One of our toy brand clients wants a small radio quadcopter that looks like a spaceship, for first-time pilots of 14 and up, flown in living rooms and calm gardens. They sell it under their name and we build it, 100,000 a year. They'll pay about 9 dollars for the aircraft alone, without transmitter, battery pack or charger. It must take the pack they already sell as a spare: one 3.7 V, 350 mAh, 25 C lithium cell, 42 x 21 x 7 mm, 10 g, with a two-pin BT2.0 plug. The owner swaps it by hand, without tools.

Ready to fly with the pack in, it should weigh 58 g and fit a box 330 mm square and 65 mm high. I want six minutes of hover, thrust of at least one and a half times its weight, about 16 W at full throttle, and control at 30 m on 2.4 GHz. Beginners lose track of which way it points, so nose and tail must be easy to tell apart in the air. They'll also land it badly: take ten times its weight on one corner as the load. The client's repair desk wants to change a damaged corner in five minutes with a small screwdriver. A jammed propeller must not cook anything; the client holds us to EN IEC 62115 on that.

We have our own toolroom, moulding and forming shops, a printing and decorating line, electronics assembly and final packing. Around us are the usual suppliers for turned, stamped, cast, sintered and headed metal, springs, rubber, foam, extrusions, composites, motors and connectors. Tell me early if any of these targets fight each other.

**Design reasoning**

**Six minutes from a 10 g cell**

The cell is fixed, so flight time depends on how little power holds the craft up. At a given thrust the ideal hover power is inversely proportional to propeller diameter. The 330 mm box allows four 135 mm propellers on shafts 160 mm apart: 160 + 135 = 295 mm over the discs, with 25 mm between neighbours. I estimate 2.1 A in hover, so 80% of 0.35 Ah lasts 0.28 / 2.1 h = 8 minutes.

The simpler layout puts a 55 mm propeller straight on each motor. That needs 135 / 55 = 2.5 times the power, about 5.1 A, and lasts 3.3 minutes. It loses.

A large propeller turns slowly and needs torque. I want 0.3 N of lift from each at 4,900 rpm, for which I estimate 3.5 mN m. A 7 x 20 mm coreless brushed motor gives 0.7 mN m at 29,400 rpm, so one 6:1 spur stage at 85% delivers 0.7 x 6 x 0.85 = 3.6 mN m. Brushless motors would last longer, but each wants a three-phase driver. At 9 dollars for the whole aircraft, brushed motors with one transistor each win.

**Gears that a hard landing mustn't unmesh**

The pair is 9 and 54 teeth, module 0.3, on 9.45 mm centres. The motor stands inboard of the rotor shaft in the same ABS pod, so one moulding sets the centre distance. The 16.5 mm gear runs under the pod's deck, inside a curved cage that is also the landing foot. The pinion is nylon and the gear acetal, an unlike pair that runs well dry. The tooth ends that meet first are pointed, so the gear finds mesh as it slides up from below.

Open gears would catch hair and grass. The deck therefore has a 0.6 mm floor over them, a collar hangs from it all round, and a 0.6 mm ABS cover is glued under the collar. The pod is changed as a whole, so the cover needn't come off.

The shaft is hardened 420 steel, 1.47 mm, in two oil-filled sintered bronze bushes. Ball bearings would drag less, but eight per craft is 800,000 a year, and the price settles it. Lift pulls the gear's hub against the lower bush. At rest, an acetal drive sleeve sits on the upper one. Pressing that sleeve down onto a 0.2 mm feeler sets the end play without tight lengths. Its 3 mm hexagon drives the polypropylene propeller, and a screw from above holds it on.

**Arms: stiff, light, and square**

Full-throttle lift is small beside the landing case. I carry 68 g, so ten times the weight is 6.7 N on one foot. The foot's outer edge is 102 mm beyond the frame's clamp, giving 680 N mm. A 3 x 3 mm carbon tube with a 2 mm bore has a section modulus of 4.0 mm³, so it sees 171 MPa, low for pultruded carbon, which bears about 1,000 MPa in bending.

A moulded ABS arm of similar stiffness would be about a 9 mm square box with 1 mm walls: 2.6 g for 76 mm against 0.69 g. That adds over 7 g a craft. I buy the tube sawn to length. Square rather than round tube lets its flats set each rotor upright.

At the outer end the tube is glued into a black ABS sleeve. The pod's tongue slides into this sleeve, and one screw holds it. The motor's plug enters the arm's socket in the same stroke, and a hood on the sleeve ends 0.2 mm above the motor to keep it down. At the centre, each tube sits 13 mm deep in a slit clamp of the frame, closed by a screw from below. The frame is 30% glass-filled nylon, because it takes the arms' bending through ribs and webs only 1 to 2 mm thick.

**A spaceship that weighs 5.5 g**

If the shell carried the arms, it would need moulded walls. At 1 mm it would weigh about three times as much as 0.3 mm film. So the frame carries everything and the canopy is only a skin: PETG film, vacuum formed in one piece. Its outlines widen toward the rim so that it leaves the tool. Four keyholes snap over the arms. The rear discs pass over its side pods with about 5 mm to spare. Front propellers and pods are white, the rear ones black, which shows the heading for no extra tooling: one pod mould runs both colours.

**Cell, board and wires**

The cell slides in from the tail into an ABS cradle. Two foam pads press it against the floor and a 1.8 mm barb. The barb's tongue opens with about 4 N: at 24 mm from a root 12 mm wide and 1.7 mm thick, that is 96 / 5.8 = 17 MPa, safe for ABS, which yields at about 40 MPa. The battery socket hangs on its leads under the tail, so that fingers can hold both halves.

The control board sits above the cell on four silicone grommets, away from gear whine and knocks. Its antenna is a 31 mm wire, a quarter wave at 2.4 GHz, led into the nose away from the carbon. Motor leads are 30 AWG in the pods and 28 AWG through the tubes. The 22 AWG power pair is pinched in a comb on the frame, so a tug doesn't reach the solder.

A blocked motor would draw 4.4 A. The controller holds each to 2.1 A and cuts all four after 0.3 s at that limit. All four at the limit take 8.4 A, under the cell's 25 x 0.35 = 8.75 A and the plug's 9 A, though not by much: a limit set 5% high would overstep the cell's rating, so its tolerance has to be worked out. There is also a gap: below about 2.1 / 4.4 = 48% throttle, a blocked motor can stay under the limit and go on heating. The controller must therefore also cut a motor whose current is too high for its throttle.

**Making and mending**

At 100,000 a year the plastic structure and gears are moulded, the shafts headed from wire and the bushes sintered. Bushes go into the pod first, then motor with pinion, then shaft with gear from below, then the drive sleeve, then the gear cover. Sleeve and tube slide onto the tongue. The arms enter the frame, their leads passing through the clamp slits. Board, cradle and canopy follow, then the propellers, because they overlap the canopy. The pack slides in last.

For repair, one screw frees a pod with its motor. A whole arm means unsnapping the canopy with the blades turned aside, pulling one plug and taking out one clamp screw, so that the lead can leave through the slit.

**Check against the brief**

- Mass 58 g: missed. Canopy 5.5, frame and cradle 7, board 3.5, cell 10, arms 7.5, pods with gear covers 11.5, motors 12 and rotors 11 make about 68 g. The large canopy and the plug-in fittings cost most of the excess. Without any canopy it would still be 62.5 g, and I allow 10 g for the guards below, so I ask the client: may it weigh 78 g?
- Box: to be checked with guards on; without them it is 295 mm square and about 57 mm high, which leaves them 17.5 mm a side.
- Pack fit: met; the bay is 44.8 x 21.8 x 7.8 mm before its pads.
- Tool-free swap: to be tested; about 4 N by calculation.
- Hover: to be tested; 8 minutes estimated at 68 g. Power grows as weight to the power 1.5, so 78 g leaves 6.5 minutes.
- Thrust: to be tested; 1.2 N against 0.67 N is 1.8, and against 0.77 N at 78 g it is 1.6.
- Power: to be tested; 4.4 A x 3.7 V = 16 W.
- Range of 30 m: to be tested.
- Telling nose from tail in the air: to be tested; white in front and black behind should show it.
- Corner landing: to be tested. With the load on a foot the tube is safe on paper, at 78 g too (171 x 78 / 68 = 196 MPa), but the pod, sleeve, clamp and guards need drops.
- Five-minute repair: to be tested.
- Jammed propeller and EN IEC 62115: open; the cut-off at part throttle must be added, then tested.
- 100,000 a year: not shown. The processes suit it, but cavities, cycle times and assembly hours have to be worked out for 400,000 pods a year.
- Price: not costed; parts and labour must be summed against the 9 dollars before release. Brushed motors, plain bushes, sawn tube and shared pod moulds serve it.

One weak spot must go before release. The propellers have no guards and could hit an eye: each needs a guard round its outer side, inside the 330 mm box, so that the canopy still lifts off. What has to be worked out is how it bears a landing. If the pod carried a hoop of 72 mm radius, ten times 78 g on the hoop's side would twist the arm with 7.65 x 72 = 550 N mm. That is about 110 MPa of shear in the carbon tube, enough to split its lengthwise fibres. Either the arm must resist that twist, or the guard must give way first without touching the blades. The model that follows has no guards yet.

The mass, the price, the yearly output, the cut-off at part throttle and the tests above stay open too. There is no power switch, so pulling the plug is the only isolation. Brushes wear, which is why a pod comes off with one screw.

design.py (build123d, millimetres) builds the pieces and their assembly, and ends with product, the parts list, where each made piece names the folder of its shop programs. Its other words: bodies: what moves as one, the first standing still; joins: how the copies of a body hold; joints: a tree, each at 0 in the pose drawn; flexible: thin and springy; couples: gears, screws, belts and cables; cables: drawn only; order: each copy with the way it comes from, and how far; show: about six seconds of the product at work; yearly: how many are made in a year; spec: the ratings, loads, sizes and flows of such a product; drives: what moves each axis; balances: it walks, flies, swims or balances; tolerances: datums, sizes and fits that matter, by piece. Part 1 of 2:

FILE: design.py
"""Toy quadcopter with a spaceship canopy: four geared rotors on carbon arms. The nose points to -x."""
import functools
import math

from build123d import *


# ---- Layout
ROTOR_XY = 80  # each rotor shaft from the centre, along x and y
ROTOR_R = ROTOR_XY * math.sqrt(2)
# name, bearing of the arm, angle of the blades, sense from above (1: anticlockwise)
ROTORS = [("front left", 225, 6, -1), ("front right", 135, -10, 1), ("rear right", 45, -53, -1), ("rear left", 315, 35, 1)]
ARM_Z, ARM_W, ARM_BORE, ARM_LENGTH = 26.5, 3, 2, 76
ARM_PLAY = 0.02  # in its square sockets, whose flats keep each rotor upright
WALL, DRAFT, PRESS, LEAD_IN, ROOT_ROUND = 1, 1, 0.04, 0.3, 0.4  # of the mouldings
BITE = 0.09  # of a knurl or crush rib in plastic, on the diameter
SCREW_D, PILOT_D, CLEAR_D = 1.4, 1.1, 1.6  # thread-forming screws
SHORT_SCREW, CLAMP_SCREW, SCREW_PITCH, SCREW_FLANGE_D, SCREW_FLANGE_H = 5, 7, 0.45, 4.6, 0.3

# ---- Gearing: one spur stage, tooth counts
MODULE, PINION_TEETH, GEAR_TEETH, SHIFT, BACKLASH, PRESSURE_ANGLE = 0.3, 9, 54, 0.45, 0.1, 20
RATIO = GEAR_TEETH / PINION_TEETH
MOTOR_X = -MODULE * (PINION_TEETH + GEAR_TEETH) / 2
PINION_TIP_D, PINION_WIDTH, PINION_THINNING, DEDENDUM = 3.5, 3, 0.02, 1.35
PINION_FLUTES, PINION_FLUTE_D, PINION_FLUTE_DEPTH = 3, 0.6, 0.14
PINION_ROOF, GEAR_ROOF, ROOF_THINNING, ROOF_DROP = 0.6, 0.3, 0.25, 0.28  # the tooth ends that enter first are pointed
GEAR_WIDTH, GEAR_WEB, GEAR_RIM_D, GEAR_HUB_D, GEAR_HUB_H = 1.8, 0.9, 13.4, 3.6, 3
GEAR_HOLES, GEAR_HOLE_D, GEAR_HOLE_R = 5, 3.2, 4.5
GEAR_FOOT_D = 5  # the hub under the web takes the mould's gates outside the shaft's head

# ---- Pod: the shaft stands on its origin, +x is outboard
DECK_Z, DECK_H, GUARD_R, GUARD_W, GUARD_EDGE = 14.5, 3.4, 10.6, 1.6, 0.5
SPOKE_W, SPOKE_H = 1.4, 5.5
COLUMN_TOP, COLUMN_R, COLUMN_BORE = 37, 3.15, 3.2
HOLDER_R, HOLDER_TOP, HOLDER_GRIP, HOLDER_HOLE, WEB_W = 4.85, 35, 1.5, 4.2, 1.6
CRUSH_RIBS, CRUSH_W, CRUSH_CREST, CRUSH_RAMP = 3, 0.35, 0.3, 1.5
VENT_W, VENT_H, VENT_Z = 3.4, 11.5, 24.5  # they cool the motor
CAGE_ANGLE, CAGE_SLOT_W = 60, 12.4
CAGE_TOP_W, CAGE_FOOT_W, CAGE_ROOT_R, FOOT_R = 2, 0.9, 2, GUARD_R - 0.25
CAGE_SLOT = (2.2, 7)  # from, to in height, below the gears
DECK_FLOOR, COLLAR_Z, COLLAR_INSET, COLLAR_W, COVER_T = 0.6, 10, 0.4, 0.8, 0.6  # they close the gears' room
TONGUE_TIP, TONGUE_ROOT, TONGUE_W, TONGUE_Z, TONGUE_H = -23.5, -14.8, 5.35, 22.1, 8
TONGUE_WALL, TONGUE_SCREW_X, TONGUE_BOSS_D, TONGUE_BOSS_H = 0.9, -17.8, 3.3, 4.1
ROOM_FLOOR, ROOM_DRAFT = TONGUE_Z + 0.07, 0.6  # of the sleeve's room for the tongue, at its inner end
BUSH_D, BUSH_BORE, BUSH_H, END_PLAY = 4, 1.5, 2, 0.2
BUSH_SEAT_TOLERANCE = 0.035  # each way
FLUTES, FLUTE_D, FLUTE_DEPTH = 12, 0.6, 0.15
MOTOR_D, MOTOR_LENGTH, MOTOR_CAP, MOTOR_SHAFT_D, MOTOR_SHAFT_OUT = 7, 20, 2, 1, 4.8
MOTOR_Z = DECK_Z + WALL
MOTOR_TOP = MOTOR_Z + MOTOR_LENGTH
GEAR_Z = DECK_Z - END_PLAY - GEAR_HUB_H

# ---- Arm sleeve, in the pod's coordinates
NOSE_X, NOSE_D, SOCKET_DEPTH = -37.5, 6.4, 9
BOX_X0, BOX_X1, BOX_W, BOX_Z0, BOX_Z1, BOX_EDGE = -30, -13.2, 7.6, 21, 31.6, 1
HOOD_FOOT, HOOD_KNEE, HOOD_BACK, HOOD_END, HOOD_TOP, HOOD_W, HOOD_EDGE = -21, -16.8, -14.5, -11, 39.1, 5.3, 0.7
WIRE_HOLE, HOOD_PLAY = (2.4, 2), 0.2
HOOD_Z = MOTOR_TOP + HOOD_PLAY
POD_PLUG, POD_PLUG_RIB, POD_SOCKET_LENGTH, POD_PLUG_PLAY = (3, 3, 2.2), (1.1, 1), 4, 0.05  # the motor's connector, 1.27 mm pitch
POD_PITCH, POD_PIN_D, POD_PIN_LENGTH, POD_SOCKET_SEAT = 1.27, 0.45, 2.5, 3
ARM_END = ROTOR_R + NOSE_X + SOCKET_DEPTH - ARM_LENGTH  # the tube's inner end from the centre

# ---- Rotor shaft and propeller seat
SHAFT_D, SHAFT_SEAT_D, SHAFT_TOP_D, SHAFT_TOP_H, SHAFT_HEAD_D, SHAFT_HEAD_H = 1.47, 1.55, 1.4, 4, 2.6, 0.6
SHAFT_SEAT_H = GEAR_HUB_H - 0.4  # the gear's seat ends inside the hub, whose face alone bears the lift
KNURL_TOLERANCE, KNURL_BORE_TOLERANCE = 0.03, 0.035  # each way, of the shaft's two knurls and the bores that they bite in
SEAT_D, SEAT_ROUND_H, SEAT_H = 3.8, 5, 9.4
SEAT_BORE_H = SHAFT_TOP_H + 0.3  # room over the shaft's end, for setting the end play
SEAT_HEX, HEX_PLAY, SEAT_PILOT_H = 3, 0.15, 4.4

# ---- Propeller: its origin is the top of the hub
PROP_D, PROP_Z, HUB_D, HUB_H, HUB_RECESS_D, HUB_RECESS_H = 135, 49, 5.4, 6.8, 3.1, 1.4
BLADE_THICK, BLADE_EDGE = 1.25, 0.75
ROOT_R, CORNER_R, TIP_ROUND = 4.5, 14.5, (3.5, 2.2)
# radius; leading edge (y, z); trailing edge (y, z); camber
BLADE = [
    (0, (5.4, -1.1), (-5.4, -1.1), 1.3),
    (7, (5.6, -0.7), (-7, -3.9), 1.3),
    (CORNER_R, (5.7, -0.6), (-11.8, -6.8), 1.5),
    (40, (5.6, -0.5), (-8.7, -4), 1.1),
    (PROP_D / 2, (5.1, -0.4), (-5.2, -1.6), 0.6),
]

# ---- Canopy
RIM_Z, FILM, SKIRT, END_LEAN, END_ROUND = 21, 0.3, 3, 0.06, 0.9  # the film is thicker on top and thinner at the rim
NOTCH_D, NOTCH_THROAT, NOTCH_LEAD = 4.3, 2.5, 1  # keyholes whose lips spring 0.25 each and catch under the arms' corners
# x, height of the crown, corners (y, z) from the crown outward, y of the rim
HULL = [
    (-65.5, 35, (1.3, 34.8), (2.4, 34), (3, 32.4), 3.6),
    (-58, 40, (1.8, 39.8), (3.4, 39.5), (4.8, 39), 6.8),
    (-48, 44, (2.6, 43.5), (5.2, 42.7), (7.4, 42), 10.5),
    (-36, 47.5, (3.2, 46.7), (7.5, 45.4), (10.4, 44.4), 15),
    (-28, 50.3, (3.8, 49.3), (10, 46), (13, 45), 19),
    (-20, 53, (5.5, 52), (12.5, 46.2), (16.5, 45), 22.5),
    (-10, 55.5, (7.2, 54.8), (15.5, 45.8), (21.5, 44.4), 26),
    (2, 57, (8.6, 56.5), (18, 45.8), (26, 44), 29),
    (12, 57.3, (9, 56.9), (19, 45.8), (28, 43.6), 30.5),
    (22, 57, (8.5, 56.6), (18, 45.6), (29, 42.8), 31),
    (32, 54.5, (7, 54.2), (15, 45.2), (28, 41), 30),
    (41, 50.8, (4.5, 50.5), (10, 44), (24.5, 40), 26.5),
    (46, 43, (4, 42.8), (9, 41.5), (21.5, 38.5), 23.5),
    (52, 36, (3.5, 35.8), (8, 35.4), (16.5, 34), 18.5),
]
CHEEKS = [
    (-45.6, 27, (13.5, 27), (19, 32.8), (22.8, 32.8), 23.7),
    (-37, 32.5, (14.5, 32.5), (19.5, 36.3), (24, 36.3), 25),
    (-30, 36, (15, 36), (20, 37.2), (24.5, 36.8), 25.5),
    (-25.5, 40, (15.5, 40), (21, 40), (27.3, 39.5), 28.5),
    (-12, 40, (16, 40), (21, 40), (26.4, 39.6), 27.7),
    (-3, 39.8, (16, 39.8), (20.5, 39.8), (25, 39.3), 26.6),
    (6, 38, (16, 38), (19.5, 38), (23, 37.5), 25),
]
BARREL_Y = 45.7
BARREL = [
    (2.5, 33, (1, 32.6), (1.8, 30), 2.5),
    (6.5, 37.5, (2.4, 37), (4.4, 33), 5.2),
    (11, 40.2, (3.8, 39.8), (6.8, 35), 7.7),
    (22, 40.4, (4, 40), (7, 35), 7.9),
    (32.5, 40.4, (4, 40), (7, 35), 7.9),
    (37.5, 37.5, (2.8, 37), (5, 33), 5.8),
]
ENGINE_Y = 13
ENGINE = [
    (42, 41, (2, 40.6), (5, 38), 6.5),
    (47.5, 47.5, (1.6, 46.8), (6.5, 41), 7.6),
    (51, 44.5, (2.4, 44), (6.6, 39), 7.6),
    (55, 38.5, (2.2, 38), (5, 34), 6),
]
# y, x of the front rim, corners (x, z) from front to rear, x of the rear rim
WING = [
    (22, -12, (0, 41), (22, 43.5), (37, 40), 40),
    (28, 0, (7, 41.5), (22, 43.2), (35.5, 40.3), 38),
    (32, 7.5, (11, 40.2), (23, 41.3), (33.5, 39.8), 36),
    (37, 11, (13, 38.6), (23, 39.2), (32.5, 38.6), 34.5),
    (45, 12, (14, 39.3), (23, 39.8), (31.5, 39.3), 33.5),
]

# ---- Centre frame, cradle, board and cell, all under the canopy
PLATE_Z, PLATE_T, PLATE_X, PLATE_Y, PLATE_CORNER, PLATE_VENT_D, PLATE_VENT_R = 23.6, 0.9, 20, 37.6, 3, 6, 10.4
PLATE_TOP = PLATE_Z + PLATE_T
RIB_W, RIB_KNEE, RIB_END_H = 1.3, 13, 1  # the cross under the arms
KEEL_Y, KEEL_W, KEEL_X, KEEL_RAMP = 4.4, 0.9, 19.5, 5
CLAMP_WALL, CLAMP_LENGTH, CLAMP_SLIT, CLAMP_EDGE = 1.25, 14, 1, 0.8
CLAMP_W, CLAMP_MOUTH = ARM_W + 2 * CLAMP_WALL, ARM_END - WALL + CLAMP_LENGTH
CLAMP_TOP = ARM_Z + CLAMP_W / 2
EAR_R, EAR_Y, EAR_W, EAR_LENGTH, EAR_BOSS_D, EAR_BOSS_TOP = 18.4, 3.5, 3.6, 4.6, 3, 30.8
POST_D, POST_X, POST_Y, POST_SHOULDER, POST_RIB_D, POST_RIB_W = 2.8, 17.5, 16.5, 31.5, 4.8, 0.85
POSTS = [(POST_X, 0), (0, POST_Y), (-POST_X, 0), (0, -POST_Y)]
BOARD_X, BOARD_Y, BOARD_T, BOARD_CORNER, BOARD_HOLE, BOARD_THROAT = 38, 36, 0.8, 2, 4, 3
PAD_D, PAD_END_D, PAD_T, PAD_SQUEEZE = 5.6, 4.6, 1.5, 0.2  # each of a grommet's two flanges
BOARD_Z = POST_SHOULDER + PAD_T - PAD_SQUEEZE
BOARD_TOP = BOARD_Z + BOARD_T
POST_TOP = BOARD_TOP + PAD_T - PAD_SQUEEZE
CELL_X, CELL_LENGTH, CELL_W, CELL_H, CELL_Z = -2, 42, 21, 7, 12.5  # a 702140 pouch with its protection board
CELL_PLAY, CELL_SWELL = 0.4, 0.8
CELL_FRONT, CELL_END, RAIL_Z = CELL_X - CELL_LENGTH / 2, CELL_X + CELL_LENGTH / 2, CELL_Z + CELL_H + CELL_SWELL
FOAM, FOAM_CORNER, FOAM_SQUEEZE, FOAM_SLOPE = (12, 5, 4), 0.5, 1.2, 6.5  # two pads press the cell against the catch and the floor
BAY_FRONT = CELL_FRONT - FOAM[2] + FOAM_SQUEEZE
CRADLE_CURB, CRADLE_FRONT_H, CRADLE_EAR, CRADLE_FLARE, FLARE_ANGLE = 3, 6, 11, 1.5, 30
CRADLE_SLOT, CRADLE_SLOT_X = (6, 16), (-20.5, -12.5)
PEG_D, PEG_X, PEG_Y, PEG_H = 1.5, 3.6, 14.5, 1
CATCH_ROOT_W, CATCH_W, CATCH_T, CATCH_LENGTH, CATCH_BAR, CATCH_WINDOW = 12, 6, 1.7, 18, 6.5, 16
CATCH_BARB, CATCH_CREST, CATCH_RAMP, CATCH_TAB = 1.8, 1, 3.5, 1.5
CATCH_TIP = CELL_END + CATCH_CREST + CATCH_RAMP + CATCH_TAB
JACK_X, JACK_Y, JACK_PITCH = (15.3, -6.3), 14.2, 1.2  # motor sockets, Pico-EZmate 1.2 mm
JACK_SIZE, JACK_OFFSET, JACK_PLUG, JACK_FLOOR, JACK_GAP = (4.2, 4.5, 1.4), 0.27, (3.2, 3.6, 1.25), 0.3, 2.2
POWER_AT, POWER_PITCH = (36, -11, 15), 2  # battery connector, BT2.0: where its halves meet
POWER_SIZE, POWER_NOSE, POWER_GRIP, POWER_GROOVE = (6.4, 4, 9), (4.8, 2.4, 4.5), (6.4, 4, 7), (0.8, 0.3)
POWER_PADS, POWER_PAD_HOLE = [(13.4, 3.6), (10.3, -3.6)], 1
ANTENNA_PAD, ANTENNA_HOLE, ANTENNA_D, ANTENNA_CORE = (-17, -4.5), 0.6, 0.9, 0.5
ANTENNA_LENGTH, ANTENNA_RISE, ANTENNA_BEARING = 31, 4, 170  # a quarter wave, led into the nose away from the carbon
MOTOR_LEAD_D, ARM_LEAD_D, POWER_LEAD_D, POWER_BEND = 0.6, 0.7, 1.3, 4.1  # 30, 28 and 22 AWG
COMB_T, COMB_TOP, COMB_PINCH = 1.2, 30.5, 0.1  # grips the power leads
COMB_Z = BOARD_Z - POWER_BEND

BASE = (Align.CENTER, Align.CENTER, Align.MIN)
TOP = (Align.CENTER, Align.CENTER, Align.MAX)


def lean(height, angle=DRAFT):
    return height * math.tan(math.radians(angle))


def level(z):
    return Plane.XY.offset(z)


def xyz(vector):
    return [round(v, 3) for v in vector]


def bearing_way(bearing):
    return xyz((math.cos(math.radians(bearing)), math.sin(math.radians(bearing)), 0))


def evened(rows, count, trim=0.0):
    """Rows of numbers at even steps of the first, on curves that never overshoot the given ones."""
    steps = [b[0] - a[0] for a, b in zip(rows, rows[1:])]
    rates = [[(v - u) / h for u, v in zip(a, b)] for a, b, h in zip(rows, rows[1:], steps)]
    slopes = [rates[0], *([2 * p * q / (p + q) if p * q > 0 else 0 for p, q in zip(a, b)] for a, b in zip(rates, rates[1:])), rates[-1]]
    out = []
    for i in range(count):
        s, k = trim + i * (sum(steps) - 2 * trim) / (count - 1), 0
        while k < len(steps) - 1 and s > steps[k]:
            s, k = s - steps[k], k + 1
        t, h = s / steps[k], steps[k]
        out.append([(1 + 2 * t) * (1 - t) ** 2 * a + t * (1 - t) ** 2 * h * p + t * t * (3 - 2 * t) * b + t * t * (t - 1) * h * q
                    for a, b, p, q in zip(rows[k], rows[k + 1], slopes[k], slopes[k + 1])])
    return out


# ---------------------------------------------------------------- Canopy
def both_sides(rows, y=0):
    """Whole outlines, rim to rim, from the half outlines of a body that is centred on y."""
    out = []
    for x, crown, *corners, rim in rows:
        half = [*corners, (rim, RIM_Z)]
        out.append((x, [(y - u, z) for u, z in half[::-1]] + [(y, crown)] + [(y + u, z) for u, z in half]))
    return out


def arch(rows, count, blend, inset, rounded=True, at=Plane.XY):
    """A smooth body along x through arched outlines with blended corners, running SKIRT past the rim; inset gives the room inside it."""
    flat = evened([(x, *(v for point in outline for v in point)) for x, outline in rows], count, inset)
    grid = [[Vector(r[0], u, z) for u, z in zip(r[1::2], r[2::2])] for r in flat]
    wires = []
    for k, given in enumerate(grid):
        row, poles = list(given), []
        for end, near in ((0, 1), (-1, -2)):
            row[end] += (row[end] - row[near]) * (SKIRT / (row[near].Z - row[end].Z))
        run = [b - a for a, b in zip(grid[max(k - 1, 0)], grid[min(k + 1, count - 1)])]
        for j, corner in enumerate(row):
            sides = [row[i] - corner for i in (j - 1, j + 1) if 0 <= i < len(row)]
            ways = [(row[i + 1] - row[i]).normalized() for i in (j - 1, j) if 0 <= i < len(row) - 1]
            inward = [Vector(0, way.Z, -way.Y) for way in ways]
            mitre = (inward[0] + inward[-1]) / (1 + inward[0].dot(inward[-1]))
            first, middle, last = (n * (inset * math.hypot(1, run[j].dot(n.normalized()) / run[j].X)) for n in (inward[0], mitre, inward[-1]))
            if len(sides) == 1:
                poles.append(corner + Vector(0, middle.Y, 0))
            else:
                before, after = (corner + side * min(blend / side.length, 0.4) for side in sides)
                poles += [before + first, corner + middle, after + last]
        toward_middle = 1 - 2 * k / (count - 1)
        poles = [p + Vector(toward_middle * END_LEAN * (p.Z - RIM_Z), 0, 0) for p in poles]
        spans = len(poles) - 3
        top = Edge.make_bspline(poles, [0, 0, 0, *range(spans + 1), spans, spans, spans], 3)
        wires.append(Wire([top, Edge.make_line(poles[-1], poles[0])]))
    body = Solid.make_loft(wires)
    ends = [edge for edge in body.edges() if edge.bounding_box().size.Z > SKIRT]
    return at * (body.fillet(END_ROUND - inset, ends) if rounded else body)


def canopy_bodies(inset):
    """Hull with cockpit, cheeks, two wings with their barrels, and two tail engines."""
    spanwise = Plane(origin=(0, 0, 0), x_dir=(0, 1, 0), z_dir=(0, 0, 1))
    wing = [(y, [(-x, z) for x, z in [(rear, RIM_Z), *corners[::-1], (front, RIM_Z)]]) for y, front, *corners, rear in WING]
    sides = [arch(wing, 24, 3, inset, False, spanwise), arch(both_sides(BARREL, BARREL_Y), 30, 2.5, inset), arch(both_sides(ENGINE, ENGINE_Y), 18, 2, inset)]
    return [arch(both_sides(HULL), 44, 1.8, inset), arch(both_sides(CHEEKS), 36, 1.8, inset), *sides, *(side.mirror(Plane.XZ) for side in sides)]


@functools.cache
def canopy_body(inset):
    hull, *others = canopy_bodies(inset)
    return hull.fuse(*others)


def make_canopy():
    (rim, *outside), (opening, *inside) = (canopy_body(inset).split(level(RIM_Z)).faces().sort_by(Axis.Z) for inset in (0, FILM))
    with BuildPart() as canopy:
        add(Solid(Shell([*outside, *inside, Face(rim.outer_wire(), [opening.outer_wire()])])))
        mouth = NOTCH_THROAT / 2 + NOTCH_LEAD
        with BuildSketch(*[Plane.YZ.rotated((0, 0, bearing)) for bearing in (45, 135)]):
            with Locations((0, ARM_Z)):
                Circle(NOTCH_D / 2)
                Rectangle(NOTCH_THROAT, ARM_Z - RIM_Z, align=(Align.CENTER, Align.MAX))
            Polygon((-mouth - 1, RIM_Z - 1), (mouth + 1, RIM_Z - 1), (0, RIM_Z + mouth), align=None)
        extrude(amount=ROTOR_XY, both=True, mode=Mode.SUBTRACT)
    return canopy.part


# ---------------------------------------------------------------- Propeller
def blade_rows():
    """Tip to tip: x, both edges' y, and the upper face as z = height + slope y - bow y^2."""
    rows = []
    for r, (y1, z1), (y0, z0), camber in BLADE:
        bow = 4 * camber / (y1 - y0) ** 2
        slope = (z1 - z0) / (y1 - y0) + bow * (y1 + y0)
        rows.append((r + (r == PROP_D / 2), y0, y1, z1 - slope * y1 + bow * y1 ** 2, slope, bow))
    other = [(-x, -y1, -y0, height, -slope, bow) for x, y0, y1, height, slope, bow in rows[:0:-1]]
    return evened(other + rows, 41)


def blade_curve(row, y0, y1, at_edges=0.0, at_middle=0.0):
    """The upper face's curve from y0 to y1, lowered by so much at its ends and its middle."""
    x, _, _, height, slope, bow = row
    ends = [Vector(x, y, height + slope * y - bow * y * y - at_edges) for y in (y0, y1)]
    crest = (ends[0] + ends[1]) / 2 + Vector(0, 0, bow * (y1 - y0) ** 2 / 2 - 2 * (at_middle - at_edges))
    return Edge.make_bezier(ends[0], crest, ends[1])


def blade_plan():
    (_, (root_front, _), (root_rear, _), _), _, (_, (front, _), (corner, _), _), _, (tip, (tip_front, _), (tip_rear, _), _) = BLADE
    half = [(ROOT_R, root_rear), (CORNER_R, corner), (tip, tip_rear), (tip, tip_front), (CORNER_R, front), (ROOT_R, root_front)]
    with BuildSketch() as plan:
        Polygon(*half, *[(-x, -y) for x, y in half], align=None)
        for y, radius in zip((tip_front, tip_rear, corner), (*TIP_ROUND, 1)):
            fillet([v for v in plan.vertices() if abs(v.Y * math.copysign(1, v.X) - y) < 1e-6], radius)
    return plan.sketch


@functools.cache
def make_propeller_ccw():
    with BuildPart() as propeller:
        sections = []
        for row in blade_rows():
            y0, y1 = row[1] - 0.8, row[2] + 0.8
            upper, lower = blade_curve(row, y0, y1), blade_curve(row, y0, y1, BLADE_EDGE - 0.1, BLADE_THICK)
            sections.append(Wire([upper, Edge.make_line(upper @ 1, lower @ 1), lower, Edge.make_line(lower @ 0, upper @ 0)]))
        add(Solid.make_loft(sections))
        extrude(blade_plan(), amount=-2 * HUB_H, mode=Mode.INTERSECT)
        with BuildSketch(level(-0.8)):
            Circle(HUB_D / 2)
        extrude(amount=0.8 - HUB_H, taper=DRAFT)
        Cylinder(HUB_RECESS_D / 2, 2 * HUB_RECESS_H, mode=Mode.SUBTRACT)
        Hole(CLEAR_D / 2)
        with BuildSketch(level(-HUB_H)):  # keyed seat
            RegularPolygon((SEAT_HEX + HEX_PLAY) / 2 + lean(SEAT_H - SEAT_ROUND_H, 0.6), 6, major_radius=False)
        extrude(amount=HUB_H - (PROP_Z - COLUMN_TOP - SEAT_H), taper=0.6, mode=Mode.SUBTRACT)
    return propeller.part


def make_propeller_cw():
    with BuildPart() as propeller:
        add(mirror(make_propeller_ccw(), about=Plane.XZ, mode=Mode.PRIVATE))
    return propeller.part


# ---------------------------------------------------------------- Pod and arm
def guard_outline(inset):
    """The gear's circle, drawn out in two tangents to the motor holder."""
    big, small = GUARD_R - inset, HOLDER_R - 0.3 - inset
    c = (big - small) / MOTOR_X
    s = math.sqrt(1 - c * c)
    with BuildSketch() as outline:
        Circle(big)
        Polygon((big * c, -big * s), (big * c, big * s), (MOTOR_X + small * c, small * s), (MOTOR_X + small * c, -small * s), align=None)
    return outline.sketch


def cage_slot():
    with BuildSketch(Plane.YZ) as slot:
        with Locations((0, sum(CAGE_SLOT) / 2)):
            RectangleRounded(CAGE_SLOT_W, CAGE_SLOT[1] - CAGE_SLOT[0], 1.2)
    return slot.sketch


def motor_vent():
    with BuildSketch(Plane.XZ) as vent:
        with Locations((MOTOR_X, VENT_Z)):
            SlotOverall(VENT_H, VENT_W, rotation=90)
    return vent.sketch


def tongue_plan(tip, inset=0.0):
    root, half = MOTOR_X - MOTOR_D / 2 + 0.5, TONGUE_W / 2 - inset
    narrow = half - lean(root - tip, 0.6)
    with BuildSketch() as plan:
        Polygon((tip, -narrow), (root, -half), (root, half), (tip, narrow), align=None)
    return plan.sketch


def tongue_underside(x):
    """It slopes like the sleeve's drafted floor, so that the shaft stands upright when the screw draws the two together"""
    return ROOM_FLOOR - lean(x - BOX_X0 - WALL, ROOM_DRAFT)


def make_pod():
    with BuildPart() as pod:
        # gear guard with three spokes
        extrude(level(DECK_Z) * guard_outline(0), amount=DECK_H, taper=DRAFT)
        fillet(pod.edges().group_by(Axis.Z)[-1], GUARD_EDGE)
        with BuildSketch(level(DECK_Z + DECK_FLOOR)):
            add(split(guard_outline(GUARD_W), Plane.YZ.offset(MOTOR_X + HOLDER_HOLE / 2), mode=Mode.PRIVATE))
        extrude(amount=DECK_H, taper=-DRAFT, mode=Mode.SUBTRACT)
        # a collar round the gears, which their cover closes from below
        extrude(level(COLLAR_Z) * guard_outline(COLLAR_INSET), amount=DECK_Z - COLLAR_Z, taper=-DRAFT)
        extrude(level(COLLAR_Z) * guard_outline(COLLAR_INSET + COLLAR_W), amount=DECK_Z - COLLAR_Z, taper=DRAFT, mode=Mode.SUBTRACT)
        with BuildSketch(level(DECK_Z)):
            with PolarLocations(BUSH_D / 2, 3, -90, 270):
                Rectangle(GUARD_R - (GUARD_W + BUSH_D) / 2, SPOKE_W, align=(Align.MIN, Align.CENTER))
        spokes = extrude(amount=SPOKE_H, taper=DRAFT, mode=Mode.PRIVATE)
        rim = GUARD_R - GUARD_W  # the spokes deepen toward the column, where a knock on the foot bends them most
        add(spokes & turned((GUARD_R, DECK_Z), (GUARD_R, DECK_Z + DECK_H - GUARD_EDGE), (rim, DECK_Z + DECK_H - 0.1), (BUSH_D / 2, DECK_Z + SPOKE_H)))
        # cage, whose lowest rail is the foot
        with BuildSketch(Plane.XZ):
            Polygon((FOOT_R - CAGE_FOOT_W, 0), (FOOT_R, 0), (GUARD_R, DECK_Z), (GUARD_R - CAGE_TOP_W, DECK_Z), align=None)
        ring = revolve(axis=Axis.Z, mode=Mode.PRIVATE)
        with BuildSketch(level(DECK_Z)):
            reach = 2 * GUARD_R * math.tan(math.radians(CAGE_ANGLE))
            Polygon((0, 0), (2 * GUARD_R, -reach), (2 * GUARD_R, reach), align=None)
        sector = extrude(amount=-DECK_Z, taper=DRAFT, mode=Mode.PRIVATE)
        # its ends blend into the guard, where a knock on the foot would open a sharp corner
        blended = sector + Solid.make_box(6 * GUARD_R, 4 * reach, DECK_H, Plane((-GUARD_R, -2 * reach, DECK_Z)))
        roots = blended.edges().filter_by_position(Axis.Z, DECK_Z, DECK_Z).filter_by(lambda edge: abs(edge.center().X - GUARD_R) < 0.1)
        add((ring & blended.fillet(CAGE_ROOT_R, roots)) - (Solid.make_cylinder(rim, DECK_Z) - sector))
        extrude(cage_slot(), amount=2 * GUARD_R, mode=Mode.SUBTRACT)
        # shaft column, motor holder and the web between them
        for x, radius, top in ((0, COLUMN_R, COLUMN_TOP), (MOTOR_X, HOLDER_R, HOLDER_TOP)):
            with Locations((x, 0, DECK_Z)):
                Cone(radius, radius - lean(top - DECK_Z, 0.7), top - DECK_Z, align=BASE)
        with BuildSketch(level(DECK_Z)):
            Rectangle(-MOTOR_X, WEB_W + 0.4, align=(Align.MAX, Align.CENTER))
        extrude(amount=HOLDER_TOP - DECK_Z - 1, taper=0.6)
        # tongue: a channel for the leads, with a stop pad under it and a screw boss
        extrude(level(DECK_Z) * tongue_plan(TONGUE_TIP, -lean(TONGUE_Z - DECK_Z, 0.6)), amount=TONGUE_Z + TONGUE_H - DECK_Z, taper=0.6)
        with BuildSketch(level(TONGUE_Z + TONGUE_WALL)):
            with Locations((MOTOR_X - HOLDER_R, 0)):
                Rectangle(-TONGUE_TIP / 2, POD_PLUG[1], align=(Align.MAX, Align.CENTER))
        extrude(amount=TONGUE_H, taper=-0.6, mode=Mode.SUBTRACT)
        with BuildSketch(level(TONGUE_Z)):
            with Locations((TONGUE_SCREW_X, 0)):
                Rectangle(TONGUE_BOSS_D, TONGUE_W - TONGUE_WALL)
        extrude(amount=TONGUE_BOSS_H, taper=DRAFT)
        # the motor's plug lies on two ribs, which grip its key and bear the push and pull of mating
        with BuildSketch(level(TONGUE_Z)):
            with Locations((TONGUE_TIP, 0)):
                Rectangle(POD_PLUG[0], TONGUE_W - TONGUE_WALL, align=(Align.MIN, Align.CENTER))
        extrude(amount=ARM_Z - POD_PLUG[2] / 2 - TONGUE_Z)
        with Locations((TONGUE_TIP + POD_PLUG[0] / 2, 0, TONGUE_Z + TONGUE_WALL)):
            Box(POD_PLUG_RIB[0] - PRESS, POD_PLUG[1], ARM_Z - TONGUE_Z, align=BASE, mode=Mode.SUBTRACT)
        with BuildSketch(Plane.XZ):
            Polygon((TONGUE_TIP - 1, DECK_Z), (TONGUE_ROOT + 0.2, DECK_Z), *[(x, tongue_underside(x)) for x in (TONGUE_ROOT, TONGUE_TIP - 1)], align=None)
        extrude(amount=TONGUE_W, both=True, mode=Mode.SUBTRACT)
        with Locations((TONGUE_SCREW_X, 0, TONGUE_Z + TONGUE_BOSS_H)):
            Cone(PILOT_D / 2 - 0.03, PILOT_D / 2 + 0.02, TONGUE_Z + TONGUE_BOSS_H - tongue_underside(TONGUE_ROOT), align=TOP, mode=Mode.SUBTRACT)
        add(shaft_bore(), mode=Mode.SUBTRACT)
        add(motor_bore(), mode=Mode.SUBTRACT)
        extrude(motor_vent(), amount=HOLDER_R, both=True, mode=Mode.SUBTRACT)
    return pod.part


def make_gear_cover():
    """Closes the pod's collar from below; it is cut back where the cage stands"""
    reach = 2 * GUARD_R * math.tan(math.radians(CAGE_ANGLE))
    with BuildPart() as cover:
        with BuildSketch():
            add(guard_outline(COLLAR_INSET))
            Polygon((-0.5, 0), (2 * GUARD_R, -reach), (2 * GUARD_R, reach), align=None, mode=Mode.SUBTRACT)
            Circle(GUARD_R - CAGE_TOP_W + 0.1)
        extrude(amount=COVER_T)
    return cover.part


def turned(*points):
    """The solid that the profile (radius, z) sweeps round z; its ends close on the axis."""
    outline = [(0, points[0][1]), *points, (0, points[-1][1])]
    return Solid.revolve(Face(Wire.make_polygon([(r, 0, z) for r, z in outline])), 360, Axis.Z)


def shaft_bore():
    """A seat for a bush at each end of the column"""
    seat, low, high, mouth = (BUSH_D - PRESS) / 2, DECK_Z + BUSH_H, COLUMN_TOP - BUSH_H, LEAD_IN / 2
    return turned((seat + mouth, DECK_Z), (seat, DECK_Z + LEAD_IN), (seat, low), (COLUMN_BORE / 2, low),
                  (COLUMN_BORE / 2 - lean(high - low, 0.6), high), (seat, high), (seat, COLUMN_TOP - LEAD_IN), (seat + mouth, COLUMN_TOP))


def motor_bore():
    """Grips the can all round at its foot, and by crush ribs above; the pinion passes through the floor"""
    grip, crest = (MOTOR_D - PRESS) / 2, (MOTOR_D - BITE) / 2
    mouth = grip + lean(HOLDER_TOP - MOTOR_Z - HOLDER_GRIP, 0.6)
    with BuildPart() as bore:
        add(turned((HOLDER_HOLE / 2, DECK_Z), (HOLDER_HOLE / 2, MOTOR_Z), (grip, MOTOR_Z), (grip, MOTOR_Z + HOLDER_GRIP),
                   (mouth, HOLDER_TOP - LEAD_IN), (mouth + 0.1, HOLDER_TOP)))
        for z, inner, half in ((MOTOR_Z, crest, CRUSH_W), (HOLDER_TOP - CRUSH_RAMP, crest, CRUSH_CREST / 2), (HOLDER_TOP, mouth + 0.2, CRUSH_CREST / 2)):
            with BuildSketch(level(z)):
                Polygon((inner, -half), (HOLDER_R, -half - CRUSH_W), (HOLDER_R, half + CRUSH_W), (inner, half), align=None)
        rib = loft(ruled=True, mode=Mode.PRIVATE)
        with PolarLocations(0, CRUSH_RIBS):
            add(rib, mode=Mode.SUBTRACT)
    return Pos(MOTOR_X, 0, 0) * bore.part


def sleeve_room():
    """Takes the pod's tongue, the motor's connector and its leads, and opens toward the motor"""
    inner_end, socket_back = BOX_X0 + WALL, TONGUE_TIP - POD_SOCKET_LENGTH
    with BuildPart() as room:
        with BuildSketch(Plane.YZ.offset(inner_end)):
            with Locations((0, ROOM_FLOOR)):
                Rectangle(TONGUE_W - 0.25, TONGUE_H + 0.05, align=(Align.CENTER, Align.MIN))
        extrude(amount=-inner_end + MOTOR_X, taper=-ROOM_DRAFT)
        # a bridge across the room holds the arm lead's socket in line with the motor's plug
        with BuildSketch(Plane.YZ.offset(inner_end)):
            with Locations((0, ARM_Z)):
                Rectangle(BOX_W, ARM_W + 2 * TONGUE_WALL)
        extrude(amount=socket_back + POD_SOCKET_SEAT - inner_end, taper=3, mode=Mode.SUBTRACT)
        seat = Plane((socket_back + POD_SOCKET_SEAT, 0, ARM_Z), x_dir=(0, 1, 0), z_dir=(-1, 0, 0))
        add(seat * square_socket(POD_PLUG[1] + POD_PLUG_PLAY, POD_PLUG[2] + POD_PLUG_PLAY, POD_SOCKET_SEAT))
        with BuildSketch(Plane.XZ):
            Polygon((HOOD_FOOT + 0.2, BOX_Z1 - 2), (MOTOR_X, BOX_Z1 - 2), (MOTOR_X, HOOD_TOP - WALL), (HOOD_KNEE + 0.6, HOOD_TOP - WALL - 0.1), align=None)
        hood = extrude(amount=HOOD_W, both=True, mode=Mode.PRIVATE)
        with BuildSketch(Plane.YZ.offset(HOOD_FOOT)):
            with Locations((0, BOX_Z1)):
                Rectangle(HOOD_W - 2 * WALL - 0.5, 2 * HOOD_TOP - 2 * BOX_Z1)
        add(hood & extrude(amount=MOTOR_X - HOOD_FOOT, taper=-0.6, mode=Mode.PRIVATE))
        with Locations((TONGUE_ROOT, 0, TONGUE_Z)):
            Box(MOTOR_X - TONGUE_ROOT, 2 * BOX_W, 2 * WALL, align=(Align.MIN, Align.CENTER, Align.MAX))
        with Locations((MOTOR_X, 0, BOX_Z0 - 1)):
            Cylinder(HOLDER_R + 0.05, HOOD_Z - BOX_Z0 + 1, align=BASE)
    return room.part


def square_socket(width, height, depth, draft=0.0):
    """Along z from its mouth: a lead-in, then the seat"""
    grow = 2 * lean(depth - LEAD_IN, draft)
    with BuildPart() as socket:
        for z, more in ((0, grow + 2 * LEAD_IN), (LEAD_IN, grow), (depth, 0)):
            with BuildSketch(level(z)):
                Rectangle(width + more, height + more)
        loft(ruled=True)
    return socket.part


def tube_socket(depth, draft=0.0):
    """The arm's seat, and the hole for the leads in the stop behind it"""
    with BuildPart() as socket:
        add(square_socket(ARM_W + ARM_PLAY, ARM_W + ARM_PLAY, depth, draft))
        with Locations((0, 0, depth)):
            Box(*WIRE_HOLE, WALL, align=BASE)
    return socket.part


def sleeve_mouth():
    return Plane((NOSE_X, 0, ARM_Z), x_dir=(0, 1, 0), z_dir=(1, 0, 0))


def make_arm_sleeve():
    with BuildPart() as sleeve:
        with BuildSketch(level(ARM_Z)) as waist:
            with Locations((BOX_X0, 0)):
                Rectangle(BOX_X1 - BOX_X0, BOX_W, align=(Align.MIN, Align.CENTER))
        extrude(amount=BOX_Z1 - ARM_Z, taper=DRAFT)
        extrude(waist.sketch, amount=BOX_Z0 - ARM_Z, taper=DRAFT)
        rims = sleeve.edges().group_by(Axis.Z)
        fillet([e for e in rims[0] + rims[-1] if e.center().X < BOX_X1 - 1], BOX_EDGE)
        # the hood covers the leads, and its cheeks keep the motor from rising out of mesh
        with BuildSketch(Plane.XZ) as side:
            Polygon((HOOD_FOOT, BOX_Z1), (HOOD_BACK, BOX_Z1), (HOOD_BACK, HOOD_Z), (HOOD_END, HOOD_Z), (HOOD_END, HOOD_TOP), (HOOD_KNEE, HOOD_TOP), align=None)
            fillet(side.vertices().group_by(Axis.Y)[-1].sort_by(Axis.X)[0], 2 * HOOD_EDGE)
        hood = extrude(amount=HOOD_W, both=True, mode=Mode.PRIVATE)
        with BuildSketch(level(BOX_Z1)):
            Rectangle(-2 * BOX_X0, HOOD_W)
        hood = (hood & extrude(amount=HOOD_TOP - BOX_Z1, taper=0.6, mode=Mode.PRIVATE)).solid()
        left, *_, right = hood.faces().sort_by(Axis.Y)
        crest = [e for e in left.edges() + right.edges() if e.center().Z > BOX_Z1 + 1 and (e.center().X < HOOD_KNEE + 1 or e.center().Z > HOOD_TOP - 0.1)]
        add(hood.fillet(HOOD_EDGE, crest))
        with BuildSketch(sleeve_mouth()):
            Circle(NOSE_D / 2)
        extrude(amount=BOX_X0 - NOSE_X + 1)
        fillet(sleeve.edges().sort_by(Axis.X)[0], 0.4)
        add(sleeve_mouth() * tube_socket(SOCKET_DEPTH, 0.6), mode=Mode.SUBTRACT)
        add(sleeve_room(), mode=Mode.SUBTRACT)
        with Locations((TONGUE_SCREW_X, 0, BOX_Z0)):
            Cylinder(CLEAR_D / 2, 2 * WALL, align=BASE, mode=Mode.SUBTRACT)
    return sleeve.part


def make_arm_tube():
    with BuildPart() as tube:
        Box(ARM_W, ARM_W, ARM_LENGTH, align=BASE)
        Hole(ARM_BORE / 2)
    return tube.part


def make_pod_plug():
    """On the motor's short leads; its pins point to -x, and the key under it lets it into the pod one way up only"""
    with BuildPart() as plug:
        Box(*POD_PLUG, align=(Align.MIN, Align.CENTER, Align.CENTER))
        with Locations((POD_PLUG[0] / 2, 0, -POD_PLUG[2] / 2)):
            Box(POD_PLUG_RIB[0], POD_PLUG[1], POD_PLUG_RIB[1], align=TOP)
        with BuildSketch(Plane.YZ):
            with GridLocations(POD_PITCH, 0, 2, 1):
                Circle(POD_PIN_D / 2)
        extrude(amount=-POD_PIN_LENGTH)
    return plug.part


def make_pod_socket():
    """On the arm's lead; the pod's plug enters it as the tongue slides home"""
    with BuildPart() as socket:
        Box(POD_SOCKET_LENGTH, *POD_PLUG[1:], align=(Align.MAX, Align.CENTER, Align.CENTER))
        with Locations(Plane.YZ):
            with GridLocations(POD_PITCH, 0, 2, 1):
                CounterSinkHole((POD_PIN_D - PRESS / 2) / 2, POD_PIN_D + 0.05, POD_PIN_LENGTH + 0.5, 60)
    return socket.part


# ---------------------------------------------------------------- Drive
def toothed(teeth, shift, tip_r, thinning):
    """An involute wheel with a tooth on +x; thinning is its share of the backlash."""
    alpha, pitch_r = math.radians(PRESSURE_ANGLE), MODULE * teeth / 2
    base_r, root_r = pitch_r * math.cos(alpha), pitch_r - MODULE * (DEDENDUM - shift)
    thick = MODULE * (math.pi / 2 + 2 * shift * math.tan(alpha)) - thinning
    involute = lambda a: math.tan(a) - a
    half = lambda r: thick / (2 * pitch_r) + involute(alpha) - involute(math.acos(min(base_r / r, 1)))
    spot = lambda r, a: (r * math.cos(a), r * math.sin(a))
    start = max(base_r, root_r)
    radii = [start + (tip_r - start) * k / 4 for k in range(5)]
    step = 2 * math.pi / teeth
    with BuildLine() as tooth:
        for way in (-1, 1):
            Spline([spot(r, way * half(r)) for r in radii])
            if start > root_r:
                Line(spot(root_r, way * half(start)), spot(start, way * half(start)))
        ThreePointArc(spot(tip_r, -half(tip_r)), spot(tip_r, 0), spot(tip_r, half(tip_r)))
        ThreePointArc(spot(root_r, half(start)), spot(root_r, step / 2), spot(root_r, step - half(start)))
    return Face(Wire([edge.rotate(Axis.Z, 360 * k / teeth) for k in range(teeth) for edge in tooth.edges()]))


def roofed(teeth, shift, tip_r, thinning, back, eaves, ridge):
    """Teeth of full form from z = back to eaves, which taper from there to ridge, so that their slopes turn the wheels into mesh."""
    full, pointed = (toothed(teeth, shift, tip_r - k * ROOF_DROP, thinning + k * ROOF_THINNING).outer_wire() for k in (0, 1))
    return Solid.make_loft([Pos(0, 0, back) * full, Pos(0, 0, eaves) * full, Pos(0, 0, ridge) * pointed], ruled=True)


def make_main_gear():
    with BuildPart() as gear:
        add(roofed(GEAR_TEETH, -SHIFT, MODULE * (GEAR_TEETH / 2 + 1 - SHIFT), BACKLASH - PINION_THINNING, 0, GEAR_WIDTH - GEAR_ROOF, GEAR_WIDTH))
        Cylinder(GEAR_RIM_D / 2, GEAR_WIDTH - GEAR_WEB, align=BASE, mode=Mode.SUBTRACT)
        Cylinder(GEAR_HUB_D / 2, GEAR_HUB_H, align=BASE)
        Cylinder(GEAR_FOOT_D / 2, GEAR_WIDTH - GEAR_WEB, align=BASE)
        circles = gear.edges().filter_by(lambda edge: edge.is_closed)
        fillet(circles.filter_by_position(Axis.Z, GEAR_WIDTH - GEAR_WEB, GEAR_WIDTH), ROOT_ROUND / 2)
        with PolarLocations(GEAR_HOLE_R, GEAR_HOLES, 20):
            Hole(GEAR_HOLE_D / 2)
        bore = (SHAFT_SEAT_D - BITE) / 2
        add(turned((bore + 0.15, 0), (bore, LEAD_IN), (bore, GEAR_HUB_H)), mode=Mode.SUBTRACT)
    return gear.part


def make_pinion():
    """Its bore is knurled: the lands crush on the motor's plain shaft and flow into the flutes, which spares the hub"""
    with BuildPart() as pinion:
        add(roofed(PINION_TEETH, SHIFT, PINION_TIP_D / 2, PINION_THINNING, PINION_WIDTH, PINION_ROOF, 0))
        with BuildSketch():
            Circle((MOTOR_SHAFT_D - BITE) / 2)
            with PolarLocations((MOTOR_SHAFT_D - BITE - PINION_FLUTE_D) / 2 + PINION_FLUTE_DEPTH, PINION_FLUTES):
                Circle(PINION_FLUTE_D / 2)
        extrude(amount=PINION_WIDTH, mode=Mode.SUBTRACT)
        with Locations((0, 0, PINION_WIDTH)):
            Cone(MOTOR_SHAFT_D / 2 - 0.1, MOTOR_SHAFT_D / 2 + 0.1, LEAD_IN, align=TOP, mode=Mode.SUBTRACT)
    return pinion.part


def shaft_profile(journal_d):
    """From the head that carries the gear: knurled gear seat, journal, knurled end for the propeller seat; the knurls are drawn at their crests"""
    neck = COLUMN_TOP - GEAR_Z
    top = neck + SHAFT_TOP_H
    return [(SHAFT_HEAD_D / 2 - 0.2, -SHAFT_HEAD_H), (SHAFT_HEAD_D / 2, 0.2 - SHAFT_HEAD_H), (SHAFT_HEAD_D / 2, 0), (SHAFT_SEAT_D / 2, 0),
            (SHAFT_SEAT_D / 2, SHAFT_SEAT_H), *([(journal_d / 2, SHAFT_SEAT_H)] if journal_d < SHAFT_SEAT_D else []), (journal_d / 2, neck - 0.2),
            (SHAFT_TOP_D / 2, neck), (SHAFT_TOP_D / 2, top - LEAD_IN), (SHAFT_TOP_D / 2 - 0.15, top)]


def make_rotor_shaft():  # hardened and ground
    with BuildPart() as shaft:
        add(turned(*shaft_profile(SHAFT_D)))
    return shaft.part


def bush_outline():
    """A straight knurl, on whose lands the pod's plastic grips."""
    with BuildSketch() as outline:
        Circle(BUSH_D / 2)
        with PolarLocations((BUSH_D + FLUTE_D) / 2 - FLUTE_DEPTH, FLUTES):
            Circle(FLUTE_D / 2, mode=Mode.SUBTRACT)
    return outline.sketch


def make_bush():
    with BuildPart() as bush:
        extrude(bush_outline(), amount=BUSH_H)
        Hole(BUSH_BORE / 2)
    return bush.part


def make_propeller_seat():
    """It is pressed on until it stops on a forked feeler, END_PLAY thick, that lies on the upper bush and is then drawn out."""
    with BuildPart() as seat:
        Cone(SEAT_D / 2 - lean(SEAT_ROUND_H), SEAT_D / 2, SEAT_ROUND_H, align=BASE)
        with BuildSketch(level(SEAT_ROUND_H)):
            RegularPolygon(SEAT_HEX / 2 + lean(SEAT_H - SEAT_ROUND_H, 0.6), 6, major_radius=False)
        extrude(amount=SEAT_H - SEAT_ROUND_H, taper=0.6)
        chamfer(seat.edges().group_by(Axis.Z)[-1], 0.2)
        with Locations((0, 0, SEAT_H)):
            Hole(PILOT_D / 2, SEAT_PILOT_H)
        bore = (SHAFT_TOP_D - BITE) / 2
        add(turned((bore + 0.15, 0), (bore, LEAD_IN), (bore, SEAT_BORE_H)), mode=Mode.SUBTRACT)
    return seat.part


def make_motor():
    """Can and end cap; the shaft leaves the face at z = 0 downward."""
    with BuildPart() as motor:
        Cylinder(MOTOR_D / 2, MOTOR_LENGTH, align=BASE)
        chamfer(motor.edges().filter_by(GeomType.CIRCLE), 0.25)
        with Locations((0, 0, MOTOR_LENGTH)):
            Hole(1.2, 0.4)
        Cylinder(MOTOR_SHAFT_D / 2 + 0.02, MOTOR_LENGTH - MOTOR_CAP, align=BASE, mode=Mode.SUBTRACT)
    return motor.part


def make_motor_shaft():
    with BuildPart() as shaft:
        with Locations((0, 0, -MOTOR_SHAFT_OUT)):
            Cylinder(MOTOR_SHAFT_D / 2, MOTOR_SHAFT_OUT + MOTOR_LENGTH - MOTOR_CAP - 0.05, align=BASE)
    return shaft.part


# ---------------------------------------------------------------- Centre
def arm_sides():
    """Each arm's bearing, and the side of it on which its clamp has slit and screw: beside the cradle, where a driver reaches."""
    return [(bearing, 1 if bearing % 180 < 90 else -1) for _, bearing, _, _ in ROTORS]


def clamp_block(side):
    """For an arm along +x: the square seat's walls, and the ear for its screw."""
    with BuildPart() as block:
        with BuildSketch(level(PLATE_Z)):
            with Locations((CLAMP_MOUTH, 0)):
                Rectangle(CLAMP_LENGTH, CLAMP_W + 0.1, align=(Align.MAX, Align.CENTER))
        extrude(amount=CLAMP_TOP - PLATE_Z, taper=DRAFT)
        fillet(block.edges().group_by(Axis.Z)[-1].filter_by(Axis.X), CLAMP_EDGE)
        for z in (PLATE_Z, CLAMP_TOP):
            with BuildSketch(level(z)):
                with Locations((EAR_R, side * (EAR_Y + EAR_W / 2) / 2)):
                    RectangleRounded(EAR_LENGTH - 2 * lean(z - PLATE_Z), EAR_Y + EAR_W / 2 - 2 * lean(z - PLATE_Z), 1.5)
        loft()
        with Locations((EAR_R, side * EAR_Y, CLAMP_TOP)):
            Cone(EAR_BOSS_D / 2, EAR_BOSS_D / 2 - lean(EAR_BOSS_TOP - CLAMP_TOP), EAR_BOSS_TOP - CLAMP_TOP, align=BASE)
    return block.part


def clamp_room(side):
    """For an arm along +x: the tube's seat, and the slit that the leads pass through and the screw draws shut."""
    seat = Plane((CLAMP_MOUTH, 0, ARM_Z), x_dir=(0, 1, 0), z_dir=(-1, 0, 0)) * tube_socket(CLAMP_LENGTH - WALL)
    width = EAR_Y + EAR_W / 2 + 0.5
    return seat.fuse(Solid.make_box(CLAMP_LENGTH, width, CLAMP_SLIT, Plane((CLAMP_MOUTH - CLAMP_LENGTH, min(side * width, 0), ARM_Z - CLAMP_SLIT / 2))))


def clamp_screws():
    return [(Rot(0, 0, bearing) * Pos(EAR_R, side * EAR_Y, PLATE_Z)).position for bearing, side in arm_sides()]


def post_pilot():
    """Down from the post's top: two tapered pins meet in the middle."""
    half = (POST_TOP - PLATE_Z) / 2
    mouth, waist = PILOT_D / 2 + lean(half, 0.35), PILOT_D / 2 - lean(half, 0.35)
    return turned((mouth, -2 * half - WALL), (mouth, -2 * half), (waist, -half), (mouth, 0))


def board_post():
    """Four ribs make the shoulder for a grommet; the screw seats on the spigot above them, which sets the squeeze."""
    with BuildPart() as post:
        with Locations((0, 0, POST_TOP)):
            Cone(POST_D / 2 + lean(POST_TOP - PLATE_TOP, 0.6), POST_D / 2, POST_TOP - PLATE_TOP, align=TOP)
        chamfer(post.edges().group_by(Axis.Z)[-1], 0.2)
        for angle in (45, -45):
            with BuildSketch(level(POST_SHOULDER)):
                Rectangle(POST_RIB_D, POST_RIB_W, rotation=angle)
            extrude(amount=PLATE_TOP - POST_SHOULDER, taper=-0.6)
    return post.part


def foam_seats():
    """The faces that the cell's pads stick to: the bay's front wall, and a ramp under the frame that the cell slides in beneath."""
    slope = math.radians(FOAM_SLOPE)
    run, fall = FOAM[0] / 2 * math.cos(slope), FOAM[0] / 2 * math.sin(slope)
    return [Plane((BAY_FRONT - lean(CRADLE_FRONT_H / 2), 0, CELL_Z + CRADLE_FRONT_H / 2), x_dir=(0, 1, 0), z_dir=(1, 0, lean(1))),
            Plane((CELL_END - run, 0, PLATE_Z - fall), x_dir=(run, 0, fall), z_dir=(fall, 0, -run))]

def make_frame():
    with BuildPart() as frame:
        with BuildSketch(level(PLATE_Z)):
            RectangleRounded(PLATE_X, PLATE_Y, PLATE_CORNER)
            RectangleRounded(2 * KEEL_X + WALL, 2 * (KEEL_Y + WALL), WALL)
            with Locations((0, PLATE_VENT_R), (-PLATE_VENT_R, 0), (0, -PLATE_VENT_R)):  # vents over the cell
                Circle(PLATE_VENT_D / 2, mode=Mode.SUBTRACT)
            with GridLocations(2 * PEG_X, 2 * PEG_Y, 2, 2):
                Circle(PEG_D / 2 + 0.1, mode=Mode.SUBTRACT)
        extrude(amount=PLATE_T)
        # a cross under the arms, and webs from the clamps' closed sides to a spine, carry the arms' bending through the centre
        with BuildSketch(level(PLATE_Z)):
            Rectangle(2 * CLAMP_MOUTH, RIB_W)
        rib = extrude(amount=RAIL_Z - PLATE_Z, taper=DRAFT, mode=Mode.PRIVATE)
        with BuildSketch(Plane.XZ):
            Polygon((RIB_KNEE, RAIL_Z), (CLAMP_MOUTH, RAIL_Z), (CLAMP_MOUTH, PLATE_Z - RIB_END_H), align=None)
            mirror(about=Plane.YZ)
        rib -= extrude(amount=RIB_W, both=True, mode=Mode.PRIVATE)
        with PolarLocations(0, 2, 45, 180):
            add(rib)
        web_y = (CLAMP_W - CLAMP_WALL) / 2
        with BuildSketch(level(PLATE_TOP)):
            SlotCenterToCenter(2 * web_y * math.sqrt(2), RIB_W + 0.4)
        extrude(amount=CLAMP_TOP - PLATE_TOP, taper=DRAFT)
        for bearing, side in arm_sides():
            with BuildSketch(level(PLATE_TOP).rotated((0, 0, bearing))):
                with Locations((web_y, -side * web_y)):
                    Rectangle(ARM_END - WALL / 2 - web_y, CLAMP_WALL - 0.05, align=(Align.MIN, Align.CENTER))
            extrude(amount=CLAMP_TOP - PLATE_TOP, taper=DRAFT)
        # two keels keep an air gap over the cell, which slides in along their ramps
        with BuildSketch(level(PLATE_Z)):
            with GridLocations(0, 2 * KEEL_Y, 1, 2):
                Rectangle(2 * KEEL_X, KEEL_W)
        keels = extrude(amount=RAIL_Z - PLATE_Z, taper=DRAFT, mode=Mode.PRIVATE)
        with BuildSketch(Plane.XZ):
            Polygon((KEEL_X - KEEL_RAMP, RAIL_Z), (KEEL_X, RAIL_Z), (KEEL_X, PLATE_Z - RIB_END_H), align=None)
        add(keels - extrude(amount=2 * KEEL_Y, both=True, mode=Mode.PRIVATE))
        with BuildSketch(Plane.XZ):  # ramp for the upper pad
            low, high = (foam_seats()[1].from_local_coords((way * FOAM[0] / 2, 0, 0)) for way in (-1, 1))
            Polygon((low.X, low.Z), (high.X, high.Z), (low.X - WALL, PLATE_Z), align=None)
        extrude(amount=FOAM[1] / 2, both=True)
        # four slit clamps for the arms, screwed from below
        for bearing, side in arm_sides():
            add(Rot(0, 0, bearing) * clamp_block(side))
            add(Rot(0, 0, bearing) * clamp_room(side), mode=Mode.SUBTRACT)
        with Locations(*clamp_screws()):
            Cylinder(CLEAR_D / 2, ARM_Z - PLATE_Z, align=BASE, mode=Mode.SUBTRACT)
            with Locations((0, 0, ARM_Z - PLATE_Z)):
                Cone(PILOT_D / 2 - 0.03, PILOT_D / 2 + 0.02, EAR_BOSS_TOP - ARM_Z, align=BASE, mode=Mode.SUBTRACT)
        # a comb pinches the power leads, so that a pull on them doesn't reach the board
        with BuildSketch(level(PLATE_TOP)):
            with Locations((POST_X, 0)):
                Rectangle(COMB_T, 2 * (KEEL_Y + WALL))
        extrude(amount=COMB_TOP - PLATE_TOP, taper=DRAFT)
        with BuildSketch(Plane.YZ.offset(POST_X)):
            with Locations(*[(y, COMB_TOP) for _, y in POWER_PADS]):
                SlotCenterToCenter(2 * (COMB_TOP - COMB_Z), POWER_LEAD_D - COMB_PINCH, rotation=90)
                RegularPolygon(POWER_LEAD_D / 2 + LEAD_IN, 4)
        extrude(amount=COMB_T, both=True, mode=Mode.SUBTRACT)
        # posts for the board; the cradle's screws enter two of them from below
        with Locations(*POSTS):
            add(board_post())
            with Locations((0, 0, POST_TOP)):
                add(post_pilot(), mode=Mode.SUBTRACT)
    return frame.part


def bay_outline(wall, rear):
    """The bay seen from above, grown by wall; it flares behind the cell."""
    half, flare = CELL_W / 2 + CELL_PLAY + wall, lean(rear - CELL_END, FLARE_ANGLE)
    corners = [(BAY_FRONT - wall, half), (CELL_END - lean(wall, FLARE_ANGLE / 2), half), (rear, half + flare + lean(lean(wall, FLARE_ANGLE / 2), FLARE_ANGLE))]
    with BuildSketch() as outline:
        Polygon(*[(x, -y) for x, y in corners], *corners[::-1], align=None)
        fillet(outline.vertices().group_by(Axis.X)[0], ROOT_ROUND + wall)
    return outline.sketch


def cradle_room():
    """The bay, open upward and to the rear."""
    with BuildPart() as room:
        extrude(level(CELL_Z) * bay_outline(0, CATCH_TIP + 1), amount=PLATE_Z - CELL_Z + 1, taper=-DRAFT)
    return room.part


def cradle_side(reach=0.0):
    """Seen from the side: the front wall, low curbs, and a high cheek in the middle."""
    floor, curb, half = CELL_Z - CATCH_T - reach, CELL_Z + CRADLE_CURB, CRADLE_EAR / 2 + 0.5
    front, rear, wall_top = BAY_FRONT - 2 * WALL - reach, CATCH_TIP + 1 + reach, CELL_Z + CRADLE_FRONT_H
    with BuildSketch(Plane.XZ) as side:
        Polygon((front, floor), (rear, floor), (rear, curb), (half + 4, curb), (half, PLATE_Z), (-half, PLATE_Z), (-half - 4, curb),
                (BAY_FRONT + 5, curb), (BAY_FRONT + 1, wall_top), (front, wall_top), align=None)
    return side.sketch


def make_cradle():
    with BuildPart() as cradle:
        root = CELL_END - CATCH_LENGTH
        extrude(level(CELL_Z - WALL) * bay_outline(WALL, CELL_END + CRADLE_FLARE / lean(1, FLARE_ANGLE)), amount=PLATE_Z - CELL_Z + WALL, taper=-DRAFT)
        with BuildSketch(level(PLATE_Z)):
            RectangleRounded(CRADLE_EAR, PLATE_Y, 2)
        extrude(amount=-WALL)
        extrude(cradle_side(), amount=PLATE_Y, both=True, mode=Mode.INTERSECT)
        add(cradle_room(), mode=Mode.SUBTRACT)
        with BuildSketch():
            with Locations(*[(x, 0) for x in CRADLE_SLOT_X]):  # vents
                SlotOverall(CRADLE_SLOT[1], CRADLE_SLOT[0], rotation=90)
            with Locations((root, 0)):
                RectangleRounded(2 * CATCH_LENGTH, CATCH_WINDOW, 1, align=(Align.MIN, Align.CENTER))
            with Locations(*POSTS[1::2]):
                Circle(CLEAR_D / 2)
        extrude(amount=PLATE_Z, mode=Mode.SUBTRACT)
        # the catch: a thick, tapered tongue on a thick cross bar, in a window between two rails
        with BuildSketch(level(CELL_Z - CATCH_T)) as catch:
            with Locations((root, 0)):
                RectangleRounded(CATCH_BAR, CELL_W + 2 * (CELL_PLAY + WALL / 2), 1, align=(Align.MAX, Align.CENTER))
            edge = [(root, CATCH_ROOT_W / 2), (CELL_END, CATCH_W / 2), (CATCH_TIP, CATCH_W / 2)]
            Polygon(*[(x, -y) for x, y in edge], *edge[::-1], align=None)
            fillet([v for v in catch.vertices() if v.X > root - 0.1 and v.X != CELL_END and abs(v.Y) < CATCH_WINDOW / 2], 0.9)
        extrude(amount=CATCH_T)
        with BuildSketch(Plane.XZ):  # the cell rides over the barb, and a finger presses the tab down with about 4 N
            Polygon((CELL_END, CELL_Z), (CATCH_TIP - CATCH_TAB, CELL_Z), (CELL_END + CATCH_CREST, CELL_Z + CATCH_BARB), (CELL_END, CELL_Z + CATCH_BARB), align=None)
        extrude(amount=CATCH_W / 2, both=True)
        with Locations(level(PLATE_Z)):
            with GridLocations(2 * PEG_X, 2 * PEG_Y, 2, 2):
                Cone(PEG_D / 2, PEG_D / 2 - 0.1, PEG_H, align=BASE)
    return cradle.part


def make_cell_pad():
    with BuildPart() as pad:
        with BuildSketch():
            RectangleRounded(*FOAM[:2], FOAM_CORNER)
        extrude(amount=FOAM[2])
    return pad.part


def make_board_pad():
    """A grommet between board and post, so that nothing rigid joins them. It takes knocks and the gears' whine; the gyro's low-pass filter takes the rotors' slower shaking."""
    with BuildPart() as pad:
        half = [(BOARD_HOLE / 2, BOARD_T / 2), (PAD_D / 2, BOARD_T / 2), (PAD_D / 2, (BOARD_T + PAD_T) / 2), (PAD_END_D / 2, BOARD_T / 2 + PAD_T)]
        add(turned(*[(r, -z) for r, z in half[::-1]], *half))
        Hole(POST_D / 2)
    return pad.part


def jacks():
    """Each motor's socket on the board: its leads leave along +y, and its plus pin is at +x."""
    ways = [bearing_way(bearing) for _, bearing, _, _ in ROTORS]
    return [Rot(0, 0, 180 * (y < 0)) * Pos(JACK_X[x * y < 0], JACK_Y, 0) for x, y, _ in ways]
